**Walk-along potato planter for one row**

**Who and why**
- Small growers and teaching farms plant by hand, bent over all day. They need a self-propelled robot that opens a furrow, drops seed potatoes at even spacing and covers them, while one person walks beside it with a radio control.

**Planting**
- Seed graded 40 to 55 mm, up to 72 mm long
- Spacing adjustable from 250 to 350 mm; furrow depth up to 100 mm
- One pass, in settled and in freshly loosened seedbeds
- At least 0.3 m/s
- At least 6 kg of seed on board; the seed container's supports must bear 12 kg

**Size and handling**
- At most 1,200 mm wide, 1,400 mm long and 1,000 mm high, to fit the trailer
- At most 130 kg empty
- Turns round within a 5 m circle
- Soil tools lift at least 40 mm clear for driving
- All wheels stay on the ground over ruts of 40 mm

**Power**
- 24 V on board, charged in place with the farms' 24 V chargers
- At most 710 W with every drive at rated load
- One hour of planting per charge

**Safety and environment**
- Stands on a 10° slope without power; two people can still push it away if it dies
- One emergency stop halts the drives; releasing it must start nothing
- Dry-weather work in dust, soil and dew

**Volume and cost**
- 10 a year
- Parts and workshop time at most US$5,000 each
- Wearing soil parts replaceable in the field
- Processes and suppliers are open

The designer's answer:

**What the soil asks for**

Draft comes first, because it sizes the wheels and the motor. At a furrow of 100 mm I estimate 200 to 250 N for plough and covering discs in a seedbed, plus 45 N to roll the front wheels on settled soil. So I need up to 295 N at the tyres. For slopes I take 100 kg empty plus 12 kg of seed: 112 × 9.81 × sin 10° = 191 N.

**Where the tools go**

From the share's tip to the rear of the discs, the tools take about 800 mm. Hung behind the rear tyres they would make the robot about 1,840 mm long, against a limit of 1,400. So they go under the frame. The plough's nose stands ahead of the front axle, the seed falls between its cheeks, and the discs close the furrow ahead of the rear axle. With a wheelbase of 750 mm the robot is 1,232 mm long.

Driving all four wheels would pull better, but it needs driven, steered hubs in front. I left those out for cost, though they aren't priced yet. I drive the two rear wheels from one motor through a limited-slip differential, and the front wheels only steer. The price is grip. The rear wheels carry about 510 N while planting, so they must net 295 / 510 = 0.58 of their load. Settled soil gives that; loose soil gives 0.35 to 0.4. The batteries make it worse: they stand ahead of the middle, since the motor and its worm reducer fill the space behind the left one, and the right one stands opposite it.

**Drive, and standing still without power**

A 24 V, 350 W motor gives 1.1 N m at 3,000 rpm. The reduction is 15 (worm) × 72/27 (spur) × 30/13 (chain) × 20/15 (portal chains) = 123. On 290 mm tyres that is 24 rpm and 0.37 m/s. After losses I count on 90 N m at the wheels, or 90 / 0.145 = 620 N, twice the draft.

A self-locking worm would hold the slope for nothing, but nobody could push a dead robot. I take a two-start worm that runs backward, with a spring-applied 1 N m brake on its shaft and a latching hand release. The brake holds 1 × 123 / 0.145 = 850 N at the tyres.

With the differential at hub height, its 30-tooth sprocket and chain would run 95 mm above the ground, over the fresh ridge. Portal chains let me put it 193 mm higher. Telescopic cardan shafts follow the wheels.

**Four wheels on uneven ground**

On a rigid frame one wheel would lift over a rut. Each rear wheel hangs on two arms, and a single shock joins the two upper arms' cranks. When one wheel rises and the other falls, the shock hardly changes length, so the rear follows the ground while the front wheels set the frame's tilt. Each rear wheel moves 28 mm either way, until its crank meets a polyurethane buffer. The spring is compressed 18 mm at 47 N/mm as it stands, which is 850 N.

For steering, about 590 N on the front tyres, friction of 0.6 and an effective arm of 85 mm need 30 N m. A 10 N m worm gearmotor through an 18:72 pinion and sector gives 36 N m after losses. Full lock is 33° inside and 21° outside, so both wheels roll about nearly the same point on the rear axle's line.

**Lifting single tubers**

A flat seed plate under the hopper would have to shear 72 mm tubers past an edge. I lift them instead: a half-inch chain with ten ring cups rises through the hopper's throat and comes down in a duct 85 mm wide. The rings have a 37 mm hole, so the smallest seed can't fall through. Cups sit 101.6 mm apart. At 75 rpm the 12-tooth sprocket moves the chain 190 mm/s, a tuber every 197 mm at full travel speed; slower running gives wider spacing. A toothed wheel on the undriven left front wheel times the elevator, since the rear wheels slip. A clutch slips at 3.5 N m, or 143 N in the chain, if a tuber jams. That pull can still draw a hand into the nip at the elevator's head, where the cups run into the hood. So a guard on four screws closes the head above and on all four sides, with room for 72 mm tubers that stand on their cups.

**One guide for the plough**

The toolbar has one real guide, a 30 × 30 × 3 post of S355 in acetal liners, right over the plough. Two further guides would bind, as weldments stray. The two rear shanks therefore pass through their sleeves with 3 mm to spare sideways and 8 mm lengthways, and a nylon screw in each keeps the toolbar in line. With 250 N acting halfway down the furrow, 277 mm below the sleeve's end, the post sees 69 N m. Its section modulus is 2,480 mm³, so the stress is 28 MPa. A self-locking 750 N actuator moves it 175 mm.

The plough is bent from 450 HB wear plate. Its cheeks leave 74 mm between them and hold the furrow open where the tubers fall. The share sits on two bolts and is changed from below. The discs trail on sprung stalks, so depth changes don't bury them.

**Made ten at a time**

The frame is mostly 20 × 20 × 2 square tube in S235, sawn, MIG welded and powder coated. It needs no tooling beyond a jig, and keeps the mass down. The lift's 1,000 N peak puts at most 500 N on each long rail, 483 mm along a 640 mm span: 59 N m, or 82 MPa. Plates and brackets are laser cut, with bends where needed. The upper arms, the post and the shanks are S355; shafts are C45, turned or ground from bar. Bush seats are reamed after welding, because welding pulls them out of line.

The hopper is the exception. A funnel with round corners would take many cuts and welds in sheet, so I rotomould it in HDPE; that tool bears no pressure and can be simple. The hood over the elevator's head is one curved piece per robot, so it is printed in PETG. The guard round it is folded warm from 3 mm PETG sheet. Motors, reducers, chains, bearings, wheels, shock and actuator are bought.

**Power, cables and assembly**

Two 12 V, 35 Ah batteries in series give 24 V. At rated load the traction motor draws 19 A, elevator 4, steering 4, lift 1.7 and control 0.8: 29.5 A, or 710 W. Power and sensor cables are tied along the rails and enter the electronics cover through two rubber-edged openings; the leads of the controller's fuse, switches, contactor and brake reach the controller's terminals at the cover's open left end.

The frame is welded, reamed and coated first. Then come arms and shock, hubs and portal chains, steering and the elevator's lower shaft, reducers and main chain, and the hopper with the rest of the elevator. The toolbar slides in from below, and the batteries go in last. The idler's slot and the rear hubs' jack screws take up chain wear.

**Check against the brief**

- Seed: the sizes fit cup and duct; missed and double tubers are to be tested.
- Spacing: range met, from 197 mm upward; how evenly tubers settle after their fall is to be tested. Depth: met, 175 − 55 = 120 mm.
- One pass: expected in settled, level soil, to be tested. Missed in loose soil, which is furrowed 60 mm deep first with the discs screwed up, then planted in a second pass. That one still cuts 64 of 99 cm² and takes up to 162 N, while the wheels net 0.35 × 510 − 80 = 99 N: unless the rolled tracks grip better, a third pass is needed. Driven front wheels would cure it, with 0.35 × 100 × 9.81 = 343 N on an empty hopper against 250 N of draft, but they slip too, so a small undriven wheel must then time the elevator. Will the buyer pay for all this, or accept two or three passes?
- Speed: 0.37 m/s without slip, so 0.3 m/s up to 18 % wheel slip. The slip at full draft must be measured; if it is higher, a larger drive sprocket is needed.
- Seed on board: met, about 10 litres or 7 kg. Supports: 12 kg puts about 60 N on each long rail, at most 13 MPa. The plate under the hopper's foot, with 60 N × 63 mm on two strips of 10 × 4.76 mm, sees about 50 MPa, against a yield point of 235; met.
- Size: met, 1,054 mm wide (under 1,100 at full lock), 1,232 long, 900 high.
- Mass: 100 kg by estimate; to be weighed.
- Turning: met, 2 × (750 / sin 21° + 127) mm = 4.4 m against 5 m.
- Tool clearance: met as drawn, 55 mm against 40. With the rear spring fully extended it is 46 mm, less what the loaded tyres give, which must be measured.
- Ruts: met with one wheel in a rut, which takes at most 40 × 956 / 890 = 43 mm of the 56 mm between the rear wheels' stops. Missed where a front wheel and the opposite rear wheel drop together: that takes 83 mm. Each rear wheel needs 83 / 2 = 42 mm either way, so stops, shock and cardan shafts must be reworked; the 46 mm of tool clearance falls to about 42, to be measured with the tyres loaded.
- 24 V: met. 710 W: 29.5 × 24 = 708 W is too close to call until the rated currents are measured. The converters bear 42 V, but the 30 V bridges are too near the 29 V of charging, so the breaker must be off; there is no charging socket, so the charger clips to the battery posts. Sparks there can ignite battery gas: a fused socket must go well away from the vents, with an adaptor lead for the farms' chargers. The way of the socket's two leads has to be worked out, since the battery set's poles lie on opposite sides of the frame.
- One hour: all but lift and steering at rated load draw 23.8 A, or 1.5 h nominal. Lead-acid gives less at that rate, about 20 × (1.75 / 23.8)^1.2 = 0.9 h. Planting at 295 N needs about 19 × 295 / 620 = 9 A for traction, 14 A in all, or 1.6 h; to be tested.
- Slope: the brake holds 850 N against 191 N. Grip of the two braked wheels facing downhill is to be tested, as is the effort of pushing.
- Emergency stop: halting is met, as it cuts controller, contactor and brake supply. That only the start button restarts rests on the controller's software, still to be tested.
- Dust and dew: board varnished, power modules potted; to be tested. The terminals stay bare, so rain is out.
- Field replacement: met for the share and the discs, which are screwed on. Missed for the plough body, which is welded to the toolbar. It must be bolted on instead; that joint has to be worked out.
- Cost: not costed; parts and workshop time must together be priced against US$5,000 a robot before release. Two-wheel drive, sawn tube, bought drives and the printed hood serve it.

One weakness lies outside the brief's list: below the elevator's head, chains and sprockets have no guards. Fixed covers that open only with a tool must enclose them, at some cost in mass, and those of the portal chains have to move with the rear uprights. Where the cups run open through the seed, a hand can still reach them and follow them up under the head's guard: the hopper needs a lid that stops the elevator when lifted.

The model that follows has none of these changes yet, and each holds up its release. Next:
1. Shield the other moving parts and make charging safe.
2. Redesign the rear travel and the plough's mounting.
3. Price the front drive and get the buyer's answer.

design.py (build123d, millimetres) builds the pieces and their assembly, and ends with product, the parts list, where each made piece names the folder of its shop programs. Its other words: bodies: what moves as one, the first standing still; joins: how the copies of a body hold; joints: a tree, each at 0 in the pose drawn; stops: copies that meet at the end of a range; loops: pins that close a linkage; couples: gears, screws, belts and cables; rolls: how it runs on the floor; springs: their two ends; cables: drawn only; order: each copy with the way it comes from, and how far; show: about six seconds of the product at work; along: threaded on before the wire is fixed; digs: goes into the ground; carries: the load of its use; yearly: how many are made in a year; spec: the ratings, loads, sizes and flows of such a product; drives: what moves each axis; tools: tool points with their payload. Part 1 of 6:

FILE: design.py
"""Single-row potato planting robot.

It travels toward +y. The rear wheels (y = 0) are sprung and driven through portal chains, the front wheels steer.
A narrow V plough, set by a linear actuator, opens the furrow, a chain of ring cups lifts tubers out of the hopper and lowers
them through a duct, and two sprung discs cover them.
"""

import math

from build123d import *


X, Y, Z = Vector(1, 0, 0), Vector(0, 1, 0), Vector(0, 0, 1)
SIDES = (-1, 1)  # left, right
UP = (Align.CENTER, Align.CENTER, Align.MIN)
DOWN = (Align.CENTER, Align.CENTER, Align.MAX)

# Stock
TUBE, WALL, CORNER = 20, 2, 3
HALF = TUBE / 2
SHEET, DISC_T, BLADE, PLATE, THICK, BLOCK = 1.9, 2.28, 3.04, 4.76, 6.35, 19.05
CLEAR = {3: 3.4, 4: 4.5, 5: 5.5, 6: 6.6, 8: 9, 10: 10.2, 12: 12.5}  # holes for screws
PITCH = {3: 0.5, 4: 0.7, 5: 0.8, 6: 1, 8: 1.25, 10: 1.5, 12: 1.75}
SLIP, RUN = 0.02, 0.05  # taken off a shaft that slips into a hub, or runs in a bush
GRIP, BEARING_FLOAT = 0.01, 0.2  # a bearing is tight on its axle, k6; its outer ring, a push fit in J7, floats this far between the shoulders
BUSH_GRIP = 0.04  # by which a bush, s7, is larger than its seat, H7
LEAD_IN, SEAT_LEAD_IN = 0.8, 0.5
RIVET_NUTS = {4: (6, 9, 10, 4.5), 5: (7, 10, 12, 5.5)}  # hole, head, body's length, thread's length
RIVET_NUT_HEAD = 1
SUNK_HEAD = 2.24  # of a countersunk screw, ISO 10642, in diameters
CLINCH = {4: (5.4, 7.9, 2), 6: (8.7, 11, 4)}  # hole, body, its height

# Frame
TOP = 400
MID, UNDER = TOP - HALF, TOP - TUBE
MAIN_Y, SECOND_Y = 150, 335
OUTER_X, OUTER_END = 395, 572
INNER_X, SPINE_X, REDUCER_RAIL_X, LONG_X = 285, 50, 212, 115
BAY_X, BAY_BACK, BAY_CROSS_Y, BAY_TIE_Y, BAY_KNEE_Y = 160, -160, -90, 10, 20
BRIDGE_Y = 88
BRACE_Y, FRONT_Y = 770, 1025
SLEEVE, SLEEVE_L = 30, 40  # the shanks pass with 3 to spare sideways and 8 lengthways, more than the weldments stray
SLEEVE_Z, SLEEVE_H, SLEEVE_TIE_Y, SLEEVE_TIE_Z = 335, 95, 358, 415
SLEEVE_Y = SECOND_Y + HALF + SLEEVE_L / 2
PAD_Z, PAD_L, PAD_PLAY = 360, 25, 0.5  # a nylon screw in each sleeve is set against its shank, and keeps the toolbar in line
WELD_NUT = (17, 8, 12.5)  # DIN 929 M10: across flats, height, pilot
HOPPER_POST_Y, POST_TOP, HOPPER_SCREW_Z = 440, 608, 594
HEAD_POST_Y, DUCT_TIE_Z = 650, (420, 570)
DROP = 58
BULKHEAD_H, BULKHEAD_TOP, BULKHEAD_FOOT, FRONT_BULKHEAD_TOP = 165, 415, 220, 380
FRONT_WINDOW, FRONT_WINDOW_Z = (190, 82), 339  # takes weight off the undriven wheels
STRUT_X, STRUT_Z = 30, 275
BATTERY_W, BATTERY_L, BATTERY_H = 128, 197, 200
BATTERY_X, BATTERY_Y, BATTERY_Z = 299, 470, 330
CASE_W, CASE_L, LEDGE, LEDGE_H, LEDGE_L = BATTERY_W - 4, BATTERY_L - 4, 6, 10.5, 150  # base ledges to EN 50342 B1
SHOE_X, SHOE_W, SHOE_L, SHOE_H = -CASE_W / 2 - 15, 20, 80, LEDGE_H + 5  # from the battery's middle to the screw that holds it down
TRAY_X, TRAY_L = (SHOE_X - SHOE_W / 2 - 2, CASE_W / 2 + LEDGE + 2), CASE_L + 4
TRAY_LIP, TRAY_FLANGE, TRAY_FLANGE_L = 30, 32, 150
LOWER_BRACE_X = (258, 62)
LOWER_BRACE_Z = BATTERY_Z - SHEET - DROP + HALF
DROP_Y = 555

# Wheels and hubs
TYRE_D, TYRE_W, LUGS, LUG_H, LUG_W, LUG_ANGLE = 290, 100, 13, 12, 13, 35  # 11 x 4.00-5
RIM_D, RIM_W, RIM_LIP, WHEEL_HUB_D, WHEEL_HUB_L = 127, 76, 150, 36, 60
AXLE_Z = TYRE_D / 2
REAR_WHEEL_X, FRONT_WHEEL_X, WHEELBASE = 478, 445, 750
AXLE_D, COLLAR_D, BEARING_D, BEARING_W = 20, 26, 47, 14  # bearing 6204
HOUSING_D, HOUSING_L, HOUSING_PILOT, HOUSING_BORE = 56, 48, 6.5, 41
HOUSING_FLANGE_D, HOUSING_FLANGE_T, HOUSING_PCD = 90, 10, 78
HUB_SETTING = (-5, 1)  # down and up: a jack screw moves a rear hub in slots to set its chain
JACK_X, JACK_Z, JACK_L, JACK_W = 8, 52, 25, 24  # from the upright's face, from the axle to the lug, the screw's length, the lug's width
SPACER_L = HOUSING_L - 2 * BEARING_W
END_GAP, END_THREAD = 0.5, 20  # an axle is this much shorter than what its end screws clamp
TONE_R, TONE_TEETH, TONE_GAP = 30, 24, (4, 4)  # on the left front wheel, which doesn't slip: a pulse every 38 of the row
SPEED_SENSOR, SPEED_SENSOR_BOLTS = (16, 14, 10), 24
SPEED_SENSOR_Z = TONE_R + 1 + SPEED_SENSOR[1] / 2  # over the axle

# Rear suspension
EYE, EYE_BORE, ARM_BUSH = 25, 18, (16, 12, 1)  # a bush's bore, length and flange
FORK = EYE + 2 * ARM_BUSH[2] + 0.8  # a pivot's bolt clamps its plates on a sleeve this long, so the eye has 0.8 of end float
CRANK_EYE_D = 25.4
ARM_Y = BAY_BACK - PLATE - FORK / 2
KNUCKLE_Y = -62
UPPER_PIVOT, LOWER_PIVOT, STOP_AT = (130, 368), (70, 257), (105, 313)  # x, z
PIVOT_X, UPPER_Z, LOWER_Z = 362, 292, 162
UPPER_KNEES, LOWER_KNEES, CRANK_STUB = (110, 190), (140, 230), 22  # along the arm, from its inner pivot
STOP_D, BUFFER_D, BUFFER_L, ARM_SWING = 16, 26, 27.5, 7
SHOCK_X, SHOCK_Y, SHOCK_Z, SHOCK_EYE_W, SHOCK_PIN_D, SHOCK_BOSS_D = 103, -136, 423, 18, 12, 22
SHOCK_BOSS_L = SHOCK_Y - SHOCK_EYE_W / 2 - ARM_Y - BLOCK / 2
UPRIGHT_X, CHEEK_X, HANGER_X, HANGER_W, HANGER_BORE = 385, 345, 272, 30, 21
HANGERS = (HANGER_X, UPRIGHT_X - HALF)
REAR_HUB_X = UPRIGHT_X + THICK - HOUSING_PILOT

# Traction drive; chains to ISO 606: pitch, roller, inner width, plate, plate height, tooth width
CHAIN_06B, CHAIN_081 = (9.525, 6.35, 5.72, 1.2, 8.2, 5.3), (12.7, 7.75, 3.3, 1.1, 9.9, 3)
SHAFT_D, STUB_D, SPRING_PIN = 15, 14, 5
BLOCK_H, BLOCK_BOLTS, BLOCK_L, BLOCK_W, BLOCK_FOOT = 22, 63, 80, 16, 6  # pillow block KP002
LOW_SHAFT_Z = UNDER - TUBE - BLOCK_H  # under a pad: differential and lower elevator shaft
CROSS_Y, CROSS_Z = 233, TOP + BLOCK_H
WORM_RATIO, SPUR_TEETH, SPUR_MODULE = 15, (27, 72), 1.5
MAIN_TEETH, MAIN_LINKS, PORTAL_TEETH, PORTAL_LINKS, IDLER_TEETH = (13, 30), 76, (15, 20), 58, 11
COUPLING_Z = CROSS_Z + SPUR_MODULE * sum(SPUR_TEETH) / 2
WORM_X, WORM_CENTRES, WORM_W, WORM_L, WORM_TOP = -345, 40, 50, 76, 572
WORM_FEET = [(x, y) for x in (-16, 16) for y in (-20, 20)]
MOTOR_D, MOTOR_L, MOTOR_Y, MOTOR_BOLTS = 101, 74, 292, 74
MOTOR_Z = COUPLING_Z + WORM_CENTRES
SPUR_X, SPUR_W = -155, 70
SPUR_FEET = [(x, y) for x in (-22, 22) for y in (-62, 62)]
SPUR_GEAR_X, SPUR_GEAR_W, SPUR_SHOULDER, SPUR_BELL = SPUR_X + 10, 20, 17, 36  # the input's coupling lies in a bell, and the output's reaches out of one
OLDHAM_D, OLDHAM_HUB, OLDHAM_DISC, OLDHAM_TONGUE, OLDHAM_SCREW = 32, 22, 10, (8, 4), 6  # each takes 1 of offset and 1.5 degrees
OLDHAM_FACE = SPUR_SHOULDER + OLDHAM_HUB + OLDHAM_DISC  # from the gears' middle to a coupling's outer hub
COUPLING_ENDS, CROSS_ENDS = (-366, SPUR_GEAR_X - OLDHAM_FACE - END_GAP), (SPUR_GEAR_X + OLDHAM_FACE + END_GAP, 168)
SHIM_W, SHIM_HOLE = 14, 8  # shims and oversize holes bring both reducers within their couplings' reach
BRAKE_D, RELEASE_Z, RELEASE_HUB, RELEASE_L, RELEASE_W = 56, -16, 20, 72, 10
RELEASE_WAY, RELEASE_TURN = 135, 30  # the brake's hand lever points down and outward, and is turned down to free the wheels
CARDAN_X, YOKE_D, YOKE_L, YOKE_PIN = (96, 200), 25, 30, 22
HUB_SPROCKET_L, SPROCKET_L = 28, 25
PORTAL_X = REAR_HUB_X - SPACER_L - HUB_SPROCKET_L + CHAIN_06B[5] / 2
IDLER_Y, IDLER_W, IDLER_SETTING = 160, 16, (-20, 2)  # its slot, down and up, takes up 2.4 % of wear
START_BUTTON_AT, FUSE_AT, BREAKER_X = (-345, 184), (-306, 205), -328
STOP_BUTTON_AT, STOP_BRACKET_W = (185, 667), 46  # high and in the open, beside the elevator's head
STOP_BRACKET_SCREWS = [(x, STOP_BUTTON_AT[1] + side * 14) for x in (86, 106) for side in SIDES]
CONTACTOR_X, CONTACTOR_BOLTS, BREAKER_BOLTS = 68, 48, 44

# Steering
KINGPIN_X, KINGPIN_D, KINGPIN_COLLAR = 367, 18, 28
BOSS, BOSS_L, BOSS_BORE, BOSS_Z = 32, 100, 24, 250
FRONT_ARM_Z, FRONT_ARM_X = UNDER - DROP + HALF, (168, 256)
KNUCKLE_X, KNUCKLE_TOP, KNUCKLE_W, KNUCKLE_BEND = 337, 235, 92, 8
FRONT_HUB_X = KNUCKLE_X + THICK - HOUSING_PILOT
# Lever and steering arms point back. At full lock the lever's spread turns the inner wheel by 33 degrees and the outer by 21,
# so that both roll about one point on the rear axle's line
LEVER, LEVER_SPREAD, STEER_RANGE = 90, 40, 32
STEER_Y, STEER_BOSS_Z, STEER_TOP = 842, 318, 436
PIVOT_BODY, PIVOT_SEAT, PIVOT_FLAT = 25, 22, 9  # lever and sector sit on flats against its shoulders
MODULE, BACKLASH, PINION_TEETH, SECTOR_TEETH, SECTOR_SPAN, PINION_W = 2.5, 0.2, 18, 72, 85, 15
PINION_WAY, STEER_MOTOR_WAY = -25, -44  # from +x: to the pinion, and along the motor's can
MESH_SETTING = 2  # each way along the line of centres: the motor is slid in slots to set the backlash
FLANGE = 3  # of every bronze bush
BOSS_FLOAT, CLIP_GAP = 0.8, 0.1  # end float of kingpins and pivot in their sawn bosses, and the share of it under the pivot's circlip
SECTOR_Z = STEER_BOSS_Z - FLANGE - (BOSS_FLOAT - CLIP_GAP) - THICK
PINION_AT = Vector(0, STEER_Y) + X.rotate(Axis.Z, PINION_WAY) * MODULE * (PINION_TEETH + SECTOR_TEETH) / 2
GEARMOTOR_PCD, GEARMOTOR_BOLTS, GEARMOTOR_H = 66, (60, 180, 300), 54
SENSOR_Z, SENSOR_BOLTS = STEER_TOP + 5, 34
SENSOR_POSTS = [(side * 24, BOSS / 2 + HALF) for side in SIDES]  # on the steering cross tube
BALL_W, ROD_END_L, ROD_THREAD, ROD_ENGAGED = 14, 43, 26, 15  # rod end M10
BALL_Z = KNUCKLE_TOP + 2 + BALL_W / 2

# Hopper and elevator
ELEVATOR_Y, ELEVATOR_TEETH, ELEVATOR_LINKS, CUP_EVERY, CUP_PHASE = 614, 12, 80, 8, 0.5
HEAD_Z = LOW_SHAFT_Z + (ELEVATOR_LINKS - ELEVATOR_TEETH) / 2 * CHAIN_081[0]
TAKE_UP, TAKE_UP_L = 6, 35  # the head bearings stand on nuts, on bolts of this length: 3 down and 7 up, to keep 70 N in the cup chain
HEAD_PLATE_Z = HEAD_Z - BLOCK_H - TAKE_UP
HEAD_BLOCK_X, HEAD_SHAFT_L, LOWER_ENDS = 61, 156, (-160, 132)
HEAD_PLATE_Y, HEAD_PLATE_STEP = (572, 612, 716), 74
CUP_D, CUP_HOLE, CUP_NECK, CUP_OUT = 46, 37, 14, 38.5  # for seed graded 40 to 55, up to 72 long; out: from the chain's pins to the ring's middle
TAB_L, TAB_OUT, TAB_T, TAB_HOLE_OUT = 20, 15.5, 1.1, 10.5  # upright attachments on both sides of a link, with two rivets a pitch apart
STEM_BASE, STEM_SEAT, STEM_TAIL = CHAIN_081[4] / 2 + 0.2, 13, 36  # from the link's middle: out, ahead to the ring, back to the heel
CLUTCH_D, CLUTCH_SEAT = 36, 24
HOPPER_W, HOPPER_Y, HOPPER_TOP, HOPPER_KNEE, HOPPER_R, HOPPER_WALL = 2 * (LONG_X - HALF - RIVET_NUT_HEAD), (352, 605), 730, 586, 60, 4
HOPPER_SLEEVE, HOPPER_HOLE = 8, 8.5
HOPPER_RIM = (242, 176)  # its rim's width at the back and at the front
THROAT, THROAT_R, THROAT_Z, THROAT_FOOT = 85, 18, 410, TOP + PLATE
THROAT_Y = HOPPER_Y[1] - THROAT / 2
BRUSH_X, BRUSH_BOLTS, BRISTLES = 46, 36, 28
RAIL_W, RAIL_H, RAIL_GROOVE, RAIL_Z = 20, 15, (11, 9), (368, 730)  # the rising chain runs in its groove
RAIL_SCREW_Z, RAIL_SCREW_SUNK, RAIL_HOLE = (500, 600, 700), 0.2, 5  # through the hopper's front wall into the mast
MAST_Y = HOPPER_Y[1] + RIVET_NUT_HEAD + HALF
DUCT_R, DUCT_Y, DUCT_LEG, DUCT_FOOT, GUIDE_Y, GUIDE_Z = 42.5, ELEVATOR_Y + 67, 56, 255, MAST_Y + HALF, (380, 730)  # 75 free over a cup's tail
SEED_SENSOR_AT, SEED_SENSOR_BOLTS, SEED_WINDOW = (674, 470), 28, 12  # on the tubers' path; an empty ring gives a short pulse only
MOUTH_R, MOUTH_L, HOOD_TURN, HOOD_WALL, HOOD_FOOT, HOOD_BOLT_X, HOOD_RELIEF, HOOD_SLOT = 44, 16, 60, 3, 6, 55, 42, 88
HOOD_BOLT_Y = DUCT_Y + 6
GUARD_T, GUARD_W, GUARD_L, GUARD_H, GUARD_FOOT, GUARD_Y = 3, 186, 238, 155, 21, 612.5  # round the elevator's head: width and length between the middles of its walls, height inside

# Toolbar, raised. At a furrow of 100 the plough cuts 67 cm2 and the discs 32: 200 to 250 N in a seedbed, and 45 N to roll the front
# wheels on settled soil. The rear wheels carry 510 N then, and must net 0.5 to 0.6 of it, as they do on settled soil only. Where they
# slip by more than a quarter against the front wheel, the controller lifts the toolbar. Loose soil, which nets 0.35 to 0.4 and takes
# 80 N at the front wheels, is furrowed 60 deep first, with the discs screwed up, and planted in a second pass
TOOLBAR_Z, TOOLBAR_X, TOOLBAR_KNEE, GANG_ANGLE, TOOLBAR_TIE_Y, TOOLBAR_FRONT = 235, 160, 140, 40, 450, 555
SHANK_TOP, DEPTH_RANGE = 590, 175  # down to a furrow of 120
PLOUGH_FOOT, PLOUGH_TOP, PLOUGH_W, PLOUGH_RISE, PLOUGH_ANGLE, PLOUGH_BAR = 55, 211, 74, 45, 18, 20
CHEEK_END, CHEEK_STEP = 640, (700, 720)  # the plough's cheeks hold the furrow open until the tuber is in it
WING_L, WING_H = 115, (48, 30)  # at the root and at the tip
SHARE, SHARE_BEVEL, SHARE_LAND = 75, 8, 0.75  # raked by 45 degrees
SHARE_BOLTS, FROG, FROG_FOOT = ((12, 36), (32, 14)), 59, 3  # the share is bolted between two frogs, and is changed from below
POST, POST_WALL, POST_H, POST_SLEEVE, POST_SLEEVE_Z = 30, 3, 495, 40, (227, 530)  # the one guide of the toolbar, over the plough
LINER, LINER_BORE, LINER_L, LINER_FLANGE, LINER_SCREW = POST_SLEEVE - 2 * WALL - 0.4, POST + 0.8, 20, 4, 14  # one at each end of the sleeve
PLOUGH_Y = STEER_Y + BOSS / 2 + TUBE + POST_SLEEVE / 2
DECK_Z = PLOUGH_TOP + THICK
LIFT_L, LIFT_EYE, LIFT_LUG, LIFT_REACH, LIFT_MOTOR = DEPTH_RANGE + 105, 20, 24, 45, 38  # between its pins when drawn in
LIFT_Y, LIFT_Z = PLOUGH_Y + POST_SLEEVE / 2 + LIFT_REACH, DECK_Z + LIFT_LUG / 2
DISC_D, DISC_DISH, DISC_FLAT, DISC_PCD, DISC_HUB_L, DISC_Z = 240, 14, 64, 44, 28, 225
# Each disc trails on a sprung stalk and follows the ground: it is pressed down with 30 to 45 N, and cuts 25 deep at a furrow of 100,
# with 25 of travel left downward and 20 upward
DISC_PIVOT, DISC_TRAIL, DISC_SWING = 12, 82, 30  # along the toolbar's corner to the pivot, back to the disc, the stalk's degrees
DISC_SETTING = 20  # a hole ahead or back sets the discs 26 further apart or closer
DISC_STOP, DISC_STOP_GAP = 16, 10  # from the pivot to the lug whose screw holds the stalk up, and back to the stalk
HORN_SEAT, HOOK_NOTCH = (15, -50), 3  # from the pivot to where the spring pulls
DISC_SPRING_D, DISC_SPRING_WIRE, DISC_SPRING_COILS, DISC_SPRING_L = 18, 1.8, 17, 80  # it pulls with 40 to 75 N

# Electronics
PAN_X, PAN_Y = (-152, 172), (-104, 28)
PAN_Z = TOP + SHEET
COVER_X, COVER_Y, COVER_POST, NOTCH_X, NOTCH_Y = (-82, 172), (-104, 28), 38, -58, (-84, 16)
COVER_Z = PAN_Z + COVER_POST - SHEET  # underside of the cover's top
COVER_SCREWS = [(-70, -93), (158, -93), (158, 14), (-6, 18)]
FAN_AT, FAN, FAN_T, FAN_BOLTS, FAN_BORE, FAN_HUB, FAN_BLADES = (34, -28), 80, 15, 71.5, 76, 34, 7
BOARD_AT, BOARD_W, BOARD_L, BOARD_T, BOARD_POST = (-50, -32), 70, 104, 1.6, 8
BOARD_HOLES = [(x, y) for x in (-31, 31) for y in (-48, 48)]
BOARD_Z = TOP + BOARD_POST
BRIDGES_AT, BRIDGE_HOLES = [(x, -72) for x in (16, 72, 128)], [(-21, -21), (21, 21)]  # elevator, lift, steering
TRACTION_BRIDGE_AT, FUSE_BLOCK_AT, MODULE_SIZE, MODULE_HOLES = (46, -6), (112, -6), (56, 50), [(x, y) for x in (-24, 24) for y in (-21, 6)]
LUG_X, STUD_X, FUSE_WAY_X, LUG_Y = (-21, -7, 7, 21), (-14, 14), (-15, -5, 5, 15), 17  # their terminals
RADIO_AT = (-118, -80)  # outside the steel cover
PAN_DRAINS, POTTING = [(x, -38) for x in (-110, -4, 28, 100)], 5  # the bridges are potted this deep
LOOM_DEPTH, SPINE_TIES, RAIL_TIE_Y, CHAIN_TIE_X, STUB_TIE_X = 6.5, (186, 283), 460, 25, -300  # cable ties
BRACE_TIES, LEAD_TIE_Y = (195, 260), 312  # those of the battery leads, along the upper brace and on the inner rail
CABLE_WAYS, CABLE_WAY_H, CABLE_WAY_R = ((-76, -22), (4, 152)), 20, 5  # in the cover's front wall
COVER_FOOT = PAN_Z + 0.5
TERMINAL_X, TERMINAL_Y = -28, (38.5, 27, 15.5, -15.5, -27, -38.5)  # on the controller: supply, stop button, start button, contactor, brake, fan
SENSOR_PLUG_X, SENSOR_PLUG_Y = (-16, -4, 8, 20), 42  # traction encoder, elevator encoder, potentiometer, seed sensor
BRIDGE_PLUG_X, BRIDGE_PLUG_Y = 30, (-32, -14, 4, 22)  # elevator, lift, steering, traction
RADIO_PLUG, DEPTH_PLUG, SPEED_PLUG = (10, -46), (18, 28), (18, 20)


# ---------------------------------------------------------------- helpers

def at(origin, z=Z, x=None):
    """The place with this origin, z axis and x axis."""
    return Location(Plane(origin, x_dir=x, z_dir=z))


def sided(side, point):
    """A point or direction of the right side, on the given side."""
    point = Vector(point)
    return Vector(side * point.X, point.Y, point.Z)


def polar(radius, angle):
    return X.rotate(Axis.Z, angle) * radius


class Member:
    """A sawn length of tube from a to b, square unless it has a width. start and end are the normals of its cuts, if these aren't square."""

    def __init__(self, a, b, start=None, end=None, up=Z, size=TUBE, wall=WALL, width=None):
        self.a, self.b, self.up, self.size, self.wall, self.width = Vector(a), Vector(b), Vector(up).normalized(), size, wall, width or size
        self.corner = wall + CORNER - WALL
        self.length, self.way = (self.b - self.a).length, (self.b - self.a).normalized()
        across = self.up.cross(self.way)
        self.mitres = [0 if n is None else math.degrees(math.atan(-n.dot(across) / n.dot(self.way))) for n in (start, end)]

    def place(self, side=1):
        """On the left the same piece lies upside down."""
        return at(sided(side, self.a), sided(side, self.up) * side, sided(side, self.way))


def mitred(points, start=None, end=None, up=Z):
    """The members along these points, mitred to each other."""
    points = [Vector(p) for p in points]
    ways = [(b - a).normalized() for a, b in zip(points, points[1:])]
    cuts = [start, *(a + b for a, b in zip(ways, ways[1:])), end]
    return [Member(a, b, s, e, up) for a, b, s, e in zip(points, points[1:], cuts, cuts[1:])]


def sawn(member, nuts=()):
    """The member along +x. nuts are (x, thread) of rivet nuts in its upper wall."""
    with BuildPart() as tube:
        with BuildSketch(Plane.YZ.offset(-member.size)):
            RectangleRounded(member.width, member.size, member.corner)
            RectangleRounded(member.width - 2 * member.wall, member.size - 2 * member.wall, member.corner - member.wall, mode=Mode.SUBTRACT)
        extrude(amount=member.length + 2 * member.size)
        split(bisect_by=Plane((0, 0, 0), z_dir=polar(1, -member.mitres[0])), keep=Keep.TOP)
        split(bisect_by=Plane((member.length, 0, 0), z_dir=polar(1, -member.mitres[1])), keep=Keep.BOTTOM)
        for x, d in nuts:
            with Locations((x, 0, 0)):
                Cylinder(RIVET_NUTS[d][0] / 2, member.size, align=UP, mode=Mode.SUBTRACT)
    return tube.part


def turned(steps, bore=0, edge=LEAD_IN):
    """A turned piece along +z from steps of (diameter, length), chamfered at both ends."""
    points, z = [], 0
    for d, length in steps:
        points += [(d / 2, z), (d / 2, z + length)]
        z += length
    first, last = steps[0][0] / 2, steps[-1][0] / 2
    with BuildPart() as piece:
        with BuildSketch(Plane.XZ):
            Polygon((bore / 2, 0), (first - edge, 0), (first, edge), *points[1:-1], (last, z - edge), (last - edge, z), (bore / 2, z), align=None)
        revolve(axis=Axis.Z)
    return piece.part


KEYS = {15: (5, 20, 3, 2.3), 20: (6, 20, 3.5, 2.8)}  # DIN 6885 by shaft: width, length, depth in the shaft, depth in the hub


def key_place(d, z):
    """Where a key lies on a shaft along z: its keyway opens toward +x."""
    return at((d / 2 - KEYS[d][2], 0, z), X, Z)


def keyway(d, z):
    width, length, depth, _ = KEYS[d]
    with BuildPart() as room:
        with BuildSketch(Plane(key_place(d, z))):
            SlotOverall(length + 0.2, width)
        extrude(amount=depth + 1)
    return room.part


def keyed_bore(d, length=400):
    """The bore of a hub along z, with its keyway toward +x."""
    with BuildPart() as room:
        Cylinder(d / 2, length)
        Box(d / 2 + KEYS[d][3], KEYS[d][0] + 0.04, length, align=(Align.MIN, Align.CENTER, Align.CENTER))
    return room.part


def drilled(d, depth):
    """A blind hole down from z = 0, with the point that its drill leaves; threads stand at their major diameter."""
    with BuildPart() as room:
        Cylinder(d / 2, depth, align=DOWN)
        with Locations((0, 0, -depth)):
            Cone(0, d / 2, 0.3 * d, align=DOWN)
    return room.part


def bush_seat(d, start, end):
    """A reamed hole, H7, along z through a piece, with a lead-in at both faces."""
    r, lead = d / 2, SEAT_LEAD_IN
    with BuildPart() as room:
        with BuildSketch(Plane.XZ):
            Polygon((0, start), (r + lead, start), (r, start + lead), (r, end - lead), (r + lead, end), (0, end), align=None)
        revolve(axis=Axis.Z)
    return room.part


def strip(points, thickness, radius):
    """The section of a bent sheet whose middle runs through points."""
    points = [Vector(p) for p in points]
    ways = [(b - a).normalized() for a, b in zip(points, points[1:])]
    lefts = [Z.cross(w) for w in ways]
    shifts = [lefts[0], *((a + b) / (1 + a.dot(b)) for a, b in zip(lefts, lefts[1:])), lefts[-1]]
    left, right = ([p + s * way * thickness / 2 for p, s in zip(points, shifts)] for way in (1, -1))
    with BuildSketch() as section:
        Polygon(*right, *left[::-1], align=None)
        for k, (a, b) in enumerate(zip(ways, ways[1:]), 1):
            inner, outer = (left[k], right[k]) if a.cross(b).Z > 0 else (right[k], left[k])
            fillet(section.vertices().sort_by_distance(inner)[0], radius)
            fillet(section.vertices().sort_by_distance(outer)[0], radius + thickness)
    return section.sketch


def involute_gear(teeth):
    """The outline of a spur gear with a tooth gap toward +x."""
    pitch = MODULE * teeth / 2
    base, root, tip = pitch * math.cos(math.radians(20)), pitch - 1.25 * MODULE, pitch + MODULE
    roll = lambda r: math.sqrt(max(r * r - base * base, 0)) / base
    half_gap = lambda r: math.degrees((math.pi * MODULE + BACKLASH) / (4 * pitch) + roll(r) - math.atan(roll(r)) - roll(pitch) + math.radians(20))
    low = max(base, root + 0.25 * MODULE)
    radii = (low, (low + tip) / 2, tip)
    with BuildSketch() as gap:
        with BuildLine():
            for way in SIDES:
                flank = [polar(r, way * half_gap(r)) for r in radii]
                ThreePointArc(*flank)
                Polyline(flank[0], polar(root + 0.2 * MODULE, way * 0.97 * half_gap(low)), polar(root, way * 0.5 * half_gap(low)), (root, 0))
                Line(flank[-1], (tip + 2, 0))
        make_face()
    with BuildSketch() as gear:
        Circle(tip)
        with PolarLocations(0, teeth):
            add(gap.sketch, mode=Mode.SUBTRACT)
    return gear.sketch


def pitch_radius(chain, teeth):
    return chain[0] / 2 / math.sin(math.pi / teeth)


def chain_runs(size, teeth, centres):
    """Clockwise round sprockets in the xy plane: the two ends of each straight run, the angle at which it lies on
    its sprockets, and the pitches that wrap the sprocket after it."""
    wheels = [(centre, pitch_radius(size, n)) for centre, n in zip(centres, teeth)]
    ends, angles = [], []
    for (a, ra), (b, rb) in zip(wheels, wheels[1:] + wheels[:1]):
        angles.append(math.degrees(math.atan2((b - a).Y, (b - a).X) + math.acos((ra - rb) / (b - a).length)))
        ends.append((a + polar(ra, angles[-1]), b + polar(rb, angles[-1])))
    wraps = [n * ((meets - leaves) % 360) / 360 for n, meets, leaves in zip(teeth[1:] + teeth[:1], angles, angles[1:] + angles[:1])]
    return ends, angles, wraps


def taut_idler(size, teeth, links, centres, y):
    """The centre, at this y, of an idler that presses a chain's lower run down until no slack is left."""
    low, high = centres[0].Z - 60, centres[0].Z + 30
    while high - low > 0.001:
        z = (low + high) / 2
        ends, _, wraps = chain_runs(size, teeth, [*(Vector(c.Y, c.Z) for c in centres), Vector(y, z)])
        low, high = (z, high) if sum((b - a).length for a, b in ends) / size[0] + sum(wraps) > links else (low, z)
    return Vector(0, y, z)


class Chain:
    """A roller chain round sprockets that turn about x. Its pins start where it leaves the first sprocket.
    Without a phase, a tooth gap of that sprocket points straight up."""

    def __init__(self, size, teeth, links, *centres, phase=None):
        self.size, self.centres = size, [Vector(c) for c in centres]
        span = self.centres[1] - self.centres[0]
        self.place = at(centres[0], X, span)
        wheels = [(self.place.inverse() * Pos(c)).position for c in self.centres]
        ends, angles, wraps = chain_runs(size, teeth, wheels)
        pitch = sum((b - a).length for a, b in ends) / (links - sum(wraps))
        if phase is None:
            phase = (angles[0] - math.degrees(math.atan2(span.Y, span.Z))) * teeth[0] / 360 % 1
        self.pins, self.seated, s = [], [None] * len(teeth), phase
        for k, ((a, b), angle, wrap) in enumerate(zip(ends, angles, wraps), 1):
            run, k = (b - a).length / pitch, k % len(teeth)
            while s < run + wrap and len(self.pins) < links:
                if s < run:
                    self.pins.append(a + (b - a) * (s / run))
                else:
                    self.seated[k] = wheels[k] + polar(pitch_radius(size, teeth[k]), angle - (s - run) * 360 / teeth[k])
                    self.pins.append(self.seated[k])
                s += 1
            s -= run + wrap
        self.links = [at((p + q) / 2, Z, q - p) for p, q in zip(self.pins, self.pins[1:] + self.pins[:1])]  # +y is outward

    def gap(self, which):
        """The way from a sprocket's axis to a roller that it holds."""
        return ((self.place * Pos(self.seated[which])).position - self.centres[which]).normalized()


# ---------------------------------------------------------------- layout

MAIN_CENTRES, MAIN_WHEELS = (Vector(0, 0, LOW_SHAFT_Z), Vector(0, CROSS_Y, CROSS_Z)), (*MAIN_TEETH[::-1], IDLER_TEETH)
IDLER_AT = taut_idler(CHAIN_06B, MAIN_WHEELS, MAIN_LINKS, MAIN_CENTRES, IDLER_Y)  # on the run that is slack going forward
MAIN_CHAIN = Chain(CHAIN_06B, MAIN_WHEELS, MAIN_LINKS, *MAIN_CENTRES, IDLER_AT)
PORTAL_CHAIN = Chain(CHAIN_06B, PORTAL_TEETH, PORTAL_LINKS, (0, 0, LOW_SHAFT_Z), (0, 0, AXLE_Z))
CUP_CHAIN = Chain(CHAIN_081, (ELEVATOR_TEETH,) * 2, ELEVATOR_LINKS, (0, ELEVATOR_Y, LOW_SHAFT_Z), (0, ELEVATOR_Y, HEAD_Z), phase=CUP_PHASE)
CUP_LINKS = CUP_CHAIN.links[3::CUP_EVERY]

_, MAIN_RAIL, _ = mitred([(-OUTER_X, OUTER_END, MID), (-OUTER_X, MAIN_Y, MID), (OUTER_X, MAIN_Y, MID), (OUTER_X, OUTER_END, MID)])
_, OUTER_RAIL, UPPER_BRACE = mitred([MAIN_RAIL.a, MAIN_RAIL.b, (OUTER_X, OUTER_END, MID), (LONG_X + HALF, BRACE_Y, MID)], end=X)
INNER_RAIL = Member((INNER_X, MAIN_Y + HALF, MID), (INNER_X, BATTERY_Y - TRAY_L / 2 - SHEET, MID))
SECOND_RAIL = Member((HALF - INNER_X, SECOND_Y, MID), (INNER_X - HALF, SECOND_Y, MID))
SHAFT_SPINE = Member((SPINE_X, MAIN_Y + HALF, MID), (SPINE_X, SECOND_Y - HALF, MID))
REDUCER_RAIL = Member((REDUCER_RAIL_X, MAIN_Y + HALF, MID), (REDUCER_RAIL_X, SECOND_Y - HALF, MID))
BAY_SPINE = Member((SPINE_X, BAY_CROSS_Y + HALF, MID), (SPINE_X, MAIN_Y - HALF, MID))
BAY_RAIL, BAY_BRACE = mitred([(BAY_X, BAY_BACK, MID), (BAY_X, BAY_KNEE_Y, MID), (INNER_X - 5, MAIN_Y - HALF, MID)], end=Y)
BAY_CROSS_TUBE = Member((HALF - BAY_X, BAY_CROSS_Y, MID), (BAY_X - HALF, BAY_CROSS_Y, MID))
BAY_TIE = Member((SPINE_X + HALF, BAY_TIE_Y, MID), (BAY_X - HALF, BAY_TIE_Y, MID))
BULKHEAD_STRUT = Member((STRUT_X, BAY_BACK, STRUT_Z), (STRUT_X, BAY_CROSS_Y - 2, UNDER), Y, Z, up=X)
IDLER_BRIDGE = Member((-SPINE_X - HALF, BRIDGE_Y, UNDER - HALF), (SPINE_X + HALF, BRIDGE_Y, UNDER - HALF))
SHANK_SLEEVE = Member((LONG_X, SLEEVE_Y, SLEEVE_Z), (LONG_X, SLEEVE_Y, SLEEVE_Z + SLEEVE_H), up=X, size=SLEEVE, width=SLEEVE_L)
SLEEVE_TIE = Member((SLEEVE / 2 - LONG_X, SLEEVE_TIE_Y, SLEEVE_TIE_Z), (LONG_X - SLEEVE / 2, SLEEVE_TIE_Y, SLEEVE_TIE_Z), up=Y)
LONG_RAIL = Member((LONG_X, SLEEVE_Y + SLEEVE_L / 2, MID), (LONG_X, FRONT_Y, MID))
HOPPER_POST = Member((LONG_X, HOPPER_POST_Y, TOP), (LONG_X, HOPPER_POST_Y, POST_TOP), up=-X)
MAST = Member((0, MAST_Y, THROAT_FOOT), (0, MAST_Y, RAIL_SCREW_Z[-1] + 15), up=-Y)
HEAD_POST = Member((LONG_X, HEAD_POST_Y, TOP), (LONG_X, HEAD_POST_Y, HEAD_PLATE_Z - THICK), up=X)
DUCT_TIE = Member((DUCT_R + SHEET, HEAD_POST_Y, 0), (LONG_X - HALF, HEAD_POST_Y, 0))
STEERING_CROSS_TUBE = Member((HALF - LONG_X, STEER_Y + BOSS / 2 + HALF, MID), (LONG_X - HALF, STEER_Y + BOSS / 2 + HALF, MID))
DROP_POST = Member((0, 0, 0), (0, 0, -DROP), up=X)
_, FRONT_BEAM, FRONT_ARM, FRONT_STUB = mitred([(-FRONT_ARM_X[1], WHEELBASE, FRONT_ARM_Z), (-FRONT_ARM_X[0], FRONT_Y - HALF, FRONT_ARM_Z), (FRONT_ARM_X[0], FRONT_Y - HALF, FRONT_ARM_Z),
                                               (FRONT_ARM_X[1], WHEELBASE, FRONT_ARM_Z), (KINGPIN_X - BOSS / 2, WHEELBASE, FRONT_ARM_Z)])
FRONT_STAY = Member((OUTER_X, DROP_Y + HALF, FRONT_ARM_Z), (KINGPIN_X, WHEELBASE - BOSS / 2, FRONT_ARM_Z), Y, Y)
LOWER_BRACE = Member((LOWER_BRACE_X[0], DROP_Y + HALF, LOWER_BRACE_Z), (LOWER_BRACE_X[1], FRONT_Y, LOWER_BRACE_Z), Y, Y)
GUIDE_SLEEVE = Member(*[(0, PLOUGH_Y, z) for z in POST_SLEEVE_Z], up=X, size=POST_SLEEVE)
GUIDE_TIE_Y, BRACE_ACROSS = PLOUGH_Y + POST_SLEEVE / 2 + HALF, LOWER_BRACE.way.cross(Z)
GUIDE_TIE_END = LOWER_BRACE.a + LOWER_BRACE.way * ((GUIDE_TIE_Y - LOWER_BRACE.a.Y) / LOWER_BRACE.way.Y) - X * HALF / BRACE_ACROSS.X
GUIDE_TIE = Member(sided(-1, GUIDE_TIE_END), GUIDE_TIE_END, sided(-1, BRACE_ACROSS), BRACE_ACROSS)
PORTAL_TUBE = Member((HANGER_X - HALF, 0, MID), (UPRIGHT_X, 0, MID))


def arm(pivot, z, knees, stub):
    """A rear arm's three tubes, from its inner eye out, forward and out again; and the places of its eyes."""
    inner, outer = Vector(pivot[0], ARM_Y, pivot[1]), Vector(PIVOT_X, KNUCKLE_Y, z)
    way, step = Vector(PIVOT_X - pivot[0], 0, z - pivot[1]).normalized(), Y * (KNUCKLE_Y - ARM_Y)
    tubes = mitred([inner + way * stub, inner + way * knees[0], inner + way * knees[1] + step, outer - way * EYE / 2], up=way.cross(Y))
    return tubes, inner, outer, way


UPPER_ARM, UPPER_IN, UPPER_OUT, UPPER_WAY = arm(UPPER_PIVOT, UPPER_Z, UPPER_KNEES, CRANK_STUB)
LOWER_ARM, LOWER_IN, LOWER_OUT, LOWER_WAY = arm(LOWER_PIVOT, LOWER_Z, LOWER_KNEES, EYE / 2)
STOP_POINT = Vector(STOP_AT[0], ARM_Y, STOP_AT[1])
SHOCK_POINT = Vector(SHOCK_X, SHOCK_Y, SHOCK_Z)

GANG = polar(1, 90 - GANG_ANGLE)
KNEE = Vector(TOOLBAR_KNEE, SLEEVE_Y, TOOLBAR_Z)
ELBOW = KNEE + GANG * ((TOOLBAR_X - TOOLBAR_KNEE) / GANG.X)
CHEEK_AT = Vector(PLOUGH_W / 2 + BLADE, TOOLBAR_FRONT + TOOLBAR_X - PLOUGH_W / 2 - BLADE, TOOLBAR_Z)
_, TOOLBAR_BACK, TOOLBAR_CORNER, TOOLBAR_SIDE, TOOLBAR_NOSE = mitred([sided(-1, ELBOW), sided(-1, KNEE), KNEE, ELBOW, (TOOLBAR_X, TOOLBAR_FRONT, TOOLBAR_Z), CHEEK_AT], end=X)
TOOLBAR_TIE = Member((HALF - TOOLBAR_X, TOOLBAR_TIE_Y, TOOLBAR_Z), (TOOLBAR_X - HALF, TOOLBAR_TIE_Y, TOOLBAR_Z))
SHANK = Member((LONG_X, SLEEVE_Y, TOOLBAR_Z + HALF), (LONG_X, SLEEVE_Y, SHANK_TOP), up=X)
GUIDE_POST = Member((0, PLOUGH_Y, DECK_Z), (0, PLOUGH_Y, DECK_Z + POST_H), up=X, size=POST, wall=POST_WALL)
FLANK = polar(1, PLOUGH_ANGLE - 90)  # from the plough's point back along its right flank
PLOUGH_POINT = Y * (PLOUGH_BAR + BLADE) / 2 / FLANK.X  # from the bar to where the flanks' middles meet
PLOUGH_SHOULDER = PLOUGH_POINT + FLANK * (PLOUGH_W + BLADE) / 2 / FLANK.X
DISC_AXIS = GANG.cross(Z)
DISC_EYE = KNEE + GANG * DISC_PIVOT + Z * (HALF + EYE / 2)
STALK_AT, DISC_DROP = DISC_EYE + DISC_AXIS * (FORK + THICK) / 2, DISC_EYE.Z - DISC_Z
DISC_AT = STALK_AT - GANG * DISC_TRAIL - Z * DISC_DROP
HORN_AT = STALK_AT + GANG * HORN_SEAT[0] + Z * HORN_SEAT[1] + DISC_AXIS * THICK / 2
HOOK_AT = Vector(TOOLBAR_X + HALF + PLATE / 2, HORN_AT.Y + DISC_SPRING_L - 0.4, HORN_AT.Z)  # the spring's loop bears on the notch's two edges

LEVER_BALL, KNUCKLE_BALL = Vector(LEVER_SPREAD, STEER_Y - LEVER, BALL_Z), Vector(KINGPIN_X, WHEELBASE - LEVER, BALL_Z)
ROD_WAY = (KNUCKLE_BALL - LEVER_BALL).normalized()
ROD_L = (KNUCKLE_BALL - LEVER_BALL).length - 2 * (ROD_END_L - ROD_ENGAGED)
STEER_MOTOR = at(PINION_AT + Z * (UNDER - PLATE), -Z, polar(1, STEER_MOTOR_WAY))
ELEVATOR_MOTOR = at((HALF - LONG_X + PLATE, ELEVATOR_Y, LOW_SHAFT_Z), X, Y)
GEARMOTOR_KEY, GEARMOTOR_SCREW = 22, GEARMOTOR_H - 5  # along its hollow shaft

# Shafts: steps of (diameter, length) from the left or inner end, and the middles of their keys
WHEEL_SEAT = WHEEL_HUB_L - END_GAP
REAR_AXLE_X, FRONT_AXLE_X = PORTAL_X - CHAIN_06B[5] / 2 + END_GAP, FRONT_HUB_X + END_GAP


def axle_steps(start, hub, wheel):
    return [(AXLE_D + GRIP, hub + HOUSING_L - start), (COLLAR_D, wheel - WHEEL_HUB_L / 2 - hub - HOUSING_L), (AXLE_D - SLIP, WHEEL_SEAT)]


REAR_AXLE, FRONT_AXLE = axle_steps(REAR_AXLE_X, REAR_HUB_X, REAR_WHEEL_X), axle_steps(FRONT_AXLE_X, FRONT_HUB_X, FRONT_WHEEL_X)
REAR_AXLE_KEYS, FRONT_AXLE_KEYS = (HUB_SPROCKET_L / 2, REAR_WHEEL_X - REAR_AXLE_X), (FRONT_WHEEL_X - FRONT_AXLE_X,)
HUB_KEY = 10  # from a sprocket's teeth to the middle of its key
TOP_SHAFT_X = CARDAN_X[1] + YOKE_L - 16
TOP_SHAFT = [(STUB_D - SLIP, HANGER_X - HALF - 4 - TOP_SHAFT_X), (SHAFT_D - RUN, UPRIGHT_X - HANGER_X + HALF + 4)]
TOP_SHAFT_KEY, TOP_SHAFT_CLIP = PORTAL_X + HUB_KEY - TOP_SHAFT_X, HANGER_X + HALF + FLANGE + 0.1 - TOP_SHAFT_X
OLDHAM_KEY = 12  # from a shaft's end
CROSS_KEYS = (OLDHAM_KEY, HUB_KEY - CROSS_ENDS[0])
COUPLING_KEYS = (WORM_X - COUPLING_ENDS[0], COUPLING_ENDS[1] - OLDHAM_KEY - COUPLING_ENDS[0])
CROSS_CLOCK, COUPLING_CLOCK = MAIN_CHAIN.gap(1), Z  # the ways in which their keys point
SPUR_CLOCKS = (X.cross(CROSS_CLOCK), X.cross(COUPLING_CLOCK))  # and those of the reducer's shafts, a quarter turn on
LOWER_KEYS = (ELEVATOR_MOTOR.position.X + GEARMOTOR_KEY - LOWER_ENDS[0], HUB_KEY - LOWER_ENDS[0])
HEAD_KEYS = (HEAD_SHAFT_L / 2 + HUB_KEY,)
KINGPIN_Z = KNUCKLE_TOP - THICK
KINGPIN = [(KINGPIN_D - RUN, THICK), (KINGPIN_COLLAR, BOSS_Z - FLANGE - KNUCKLE_TOP), (KINGPIN_D - RUN, BOSS_L + 2 * FLANGE + BOSS_FLOAT)]
PIVOT_CLIP = STEER_BOSS_Z + BOSS_L + FLANGE + CLIP_GAP - KINGPIN_Z
PIVOT_STEPS = [(PIVOT_SEAT, THICK), (PIVOT_BODY, SECTOR_Z - KNUCKLE_TOP), (PIVOT_SEAT, THICK), (KINGPIN_D - RUN, STEER_TOP - SECTOR_Z - THICK)]
PINION_Z = SECTOR_Z + THICK / 2 - PINION_W / 2
PINION = [(MODULE * (PINION_TEETH + 2), PINION_W), (22, UNDER - PLATE - GEARMOTOR_H - PINION_Z - PINION_W), (SHAFT_D - SLIP, GEARMOTOR_H - 8)]
PINION_KEY = UNDER - PLATE - GEARMOTOR_KEY - PINION_Z


# ---------------------------------------------------------------- sawn tubes

def make_main_rail():
    return sawn(MAIN_RAIL, nuts=[(OUTER_X + BREAKER_X + s * BREAKER_BOLTS / 2, 4) for s in SIDES])


def make_outer_rail():
    return sawn(OUTER_RAIL)


def make_upper_brace():
    return sawn(UPPER_BRACE)


def make_inner_rail():
    return sawn(INNER_RAIL)


def make_second_rail():
    return sawn(SECOND_RAIL)


def make_reducer_rail():
    return sawn(REDUCER_RAIL)


def make_bay_spine():
    return sawn(BAY_SPINE)


def make_bay_rail():
    return sawn(BAY_RAIL)


def make_bay_brace():
    return sawn(BAY_BRACE)


def make_bay_cross_tube():
    return sawn(BAY_CROSS_TUBE)


def make_bay_tie():
    return sawn(BAY_TIE)


def make_bulkhead_strut():
    return sawn(BULKHEAD_STRUT)


def make_idler_bridge():
    return sawn(IDLER_BRIDGE)


def make_shank_sleeve():
    with BuildPart() as sleeve:
        add(sawn(SHANK_SLEEVE))
        with Locations((PAD_Z - SLEEVE_Z, 0, 0)):
            Cylinder(WELD_NUT[2] / 2, SLEEVE, align=UP, mode=Mode.SUBTRACT)  # for the pad screw's nut
    return sleeve.part


def make_sleeve_tie():
    return sawn(SLEEVE_TIE, nuts=[(CONTACTOR_X - SLEEVE_TIE.a.X + s * CONTACTOR_BOLTS / 2, 4) for s in SIDES])


def make_long_rail():
    return sawn(LONG_RAIL)


def make_hopper_post():
    return sawn(HOPPER_POST, nuts=[(HOPPER_SCREW_Z - TOP, 5)])


def make_mast():
    """Stands between hopper and duct, and carries the chain rail and the hopper's front wall."""
    return sawn(MAST, nuts=[(z - MAST.a.Z, 4) for z in RAIL_SCREW_Z])


def make_head_post():
    return sawn(HEAD_POST)


def make_duct_tie():
    return sawn(DUCT_TIE)


def make_steering_cross_tube():
    return sawn(STEERING_CROSS_TUBE, nuts=[(x - STEERING_CROSS_TUBE.a.X, 5) for x, _ in SENSOR_POSTS])


def make_guide_sleeve():
    with BuildPart() as sleeve:
        add(sawn(GUIDE_SLEEVE))
        with Locations((LINER_SCREW, 0, 0), (GUIDE_SLEEVE.length - LINER_SCREW, 0, 0)):
            Hole(4 / 2)  # M4
    return sleeve.part


def make_guide_tie():
    return sawn(GUIDE_TIE)


def make_drop_post():
    return sawn(DROP_POST)


def make_front_beam():
    return sawn(FRONT_BEAM)


def make_front_arm():
    return sawn(FRONT_ARM)


def make_front_stub():
    return sawn(FRONT_STUB)


def make_front_stay():
    return sawn(FRONT_STAY)


def make_lower_brace():
    return sawn(LOWER_BRACE)


def make_portal_tube():
    return sawn(PORTAL_TUBE)


def make_upper_arm_root():
    return sawn(UPPER_ARM[0])


def make_upper_arm_sweep():
    return sawn(UPPER_ARM[1])


def make_upper_arm_tip():
    return sawn(UPPER_ARM[2])


def make_lower_arm_root():
    return sawn(LOWER_ARM[0])


def make_lower_arm_sweep():
    return sawn(LOWER_ARM[1])


def make_lower_arm_tip():
    return sawn(LOWER_ARM[2])


def make_toolbar_back():
    return sawn(TOOLBAR_BACK)


def make_toolbar_corner():
    return sawn(TOOLBAR_CORNER)


def make_toolbar_side():
    return sawn(TOOLBAR_SIDE)

def make_toolbar_nose():
    return sawn(TOOLBAR_NOSE)


def make_toolbar_tie():
    return sawn(TOOLBAR_TIE)


def make_shank():
    return sawn(SHANK)


def make_guide_post():
    return sawn(GUIDE_POST)


# ---------------------------------------------------------------- sawn bars

def make_shaft_spine():
    """Solid, so that the pillow block's screws clamp on metal."""
    with BuildPart() as spine:
        Box(SHAFT_SPINE.length, TUBE, TUBE, align=(Align.MIN, Align.CENTER, Align.CENTER))
        with Locations((CROSS_Y - SHAFT_SPINE.a.Y, 0)), GridLocations(BLOCK_BOLTS, 0, 2, 1):
            Hole(6 / 2)  # M6
    return spine.part


def make_bearing_pad():
    with BuildPart() as pad:
        Box(BLOCK_L, TUBE, TUBE)
        with GridLocations(BLOCK_BOLTS, 0, 2, 1):
            Hole(6 / 2)  # M6
    return pad.part


def make_bulkhead_block():
    with BuildPart() as block:
        Box(60, 12, FORK)
    return block.part


def make_arm_eye():
    with BuildPart() as eye:
        Box(EYE, EYE, EYE)
        add(bush_seat(EYE_BORE, -EYE / 2, EYE / 2), mode=Mode.SUBTRACT)
    return eye.part


def make_crank_eye():
    with BuildPart() as eye:
        Cylinder(CRANK_EYE_D / 2, EYE)
        add(bush_seat(EYE_BORE, -EYE / 2, EYE / 2), mode=Mode.SUBTRACT)
    return eye.part


def make_hanger():
    """Carries a top shaft; z is the shaft's axis, and the bar rises along +x."""
    with BuildPart() as hanger:
        with Locations((UNDER - LOW_SHAFT_Z, 0, 0)):
            Box(DROP, HANGER_W, TUBE, align=(Align.MAX, Align.CENTER, Align.CENTER))
        add(bush_seat(HANGER_BORE, -HALF, HALF), mode=Mode.SUBTRACT)
    return hanger.part


def make_pivot_boss():
    with BuildPart() as boss:
        Box(BOSS, BOSS, BOSS_L, align=UP)
        add(bush_seat(BOSS_BORE, 0, BOSS_L), mode=Mode.SUBTRACT)
    return boss.part


def make_plough_bar():
    with BuildPart() as bar:
        Cylinder(PLOUGH_BAR / 2, PLOUGH_TOP - PLOUGH_FOOT, align=UP)
    return bar.part


def rail_section():
    """A stock U profile for chain guides, with its back on y = 0."""
    (width, depth), half = RAIL_GROOVE, RAIL_W / 2
    right = [(half, 0), (half, RAIL_H), (width / 2, RAIL_H), (width / 2, RAIL_H - depth)]
    return [*right, *[(-x, y) for x, y in right[::-1]]]


def make_chain_rail():
    """Along +x from its foot. Both ends are sawn aslant, to lead the chain in."""
    length, floor = RAIL_Z[1] - RAIL_Z[0], RAIL_H - RAIL_GROOVE[1]
    with BuildPart() as rail:
        with BuildSketch(Plane.YZ):
            Polygon(*rail_section(), align=None)
        extrude(amount=length)
        split(bisect_by=Plane((0, 0, 0), z_dir=X - Z), keep=Keep.TOP)
        split(bisect_by=Plane((length, 0, 0), z_dir=X + Z), keep=Keep.BOTTOM)
        with Locations(*[(z - RAIL_Z[0], 0, floor) for z in RAIL_SCREW_Z]):
            CounterSinkHole(CLEAR[4] / 2, SUNK_HEAD * 4 / 2 + RAIL_SCREW_SUNK, counter_sink_angle=90)
    return rail.part


def make_guide_liner():
    """Its flange lies on the sleeve's end, z = 0, and scrapes the soil off the post. Two screws peg it."""
    with BuildPart() as liner:
        with BuildSketch():
            RectangleRounded(LINER, LINER, CORNER)
        extrude(amount=LINER_L)
        Box(POST_SLEEVE, POST_SLEEVE, LINER_FLANGE, align=DOWN)
        with BuildSketch():
            RectangleRounded(LINER_BORE, LINER_BORE, GUIDE_POST.corner)
        extrude(amount=LINER_L, both=True, mode=Mode.SUBTRACT)
        with Locations(at((0, 0, LINER_SCREW), X)):
            Hole(CLEAR[4] / 2)
    return liner.part


# ---------------------------------------------------------------- flat plates

def bulkhead(top, thickness, holes=()):
    """A trapezoid plate; its y is the height over the floor."""
    with BuildPart() as plate:
        with BuildSketch() as outline:
            Polygon((-BULKHEAD_FOOT / 2, TOP - BULKHEAD_H), (BULKHEAD_FOOT / 2, TOP - BULKHEAD_H), (top / 2, TOP), (-top / 2, TOP), align=None)
            fillet(outline.vertices(), 2)
        extrude(amount=thickness)
        for x, z in holes:
            with Locations((-x, z), (x, z)):
                Hole(CLEAR[10] / 2)
    return plate.part


def make_rear_bulkhead():
    return bulkhead(BULKHEAD_TOP, PLATE, (UPPER_PIVOT, LOWER_PIVOT, STOP_AT))


def make_front_bulkhead():
    with BuildPart() as plate:
        add(bulkhead(FRONT_BULKHEAD_TOP, BLADE))
        with BuildSketch():
            with Locations((0, FRONT_WINDOW_Z)):
                RectangleRounded(*FRONT_WINDOW, 12)
        extrude(amount=BLADE, mode=Mode.SUBTRACT)
    return plate.part
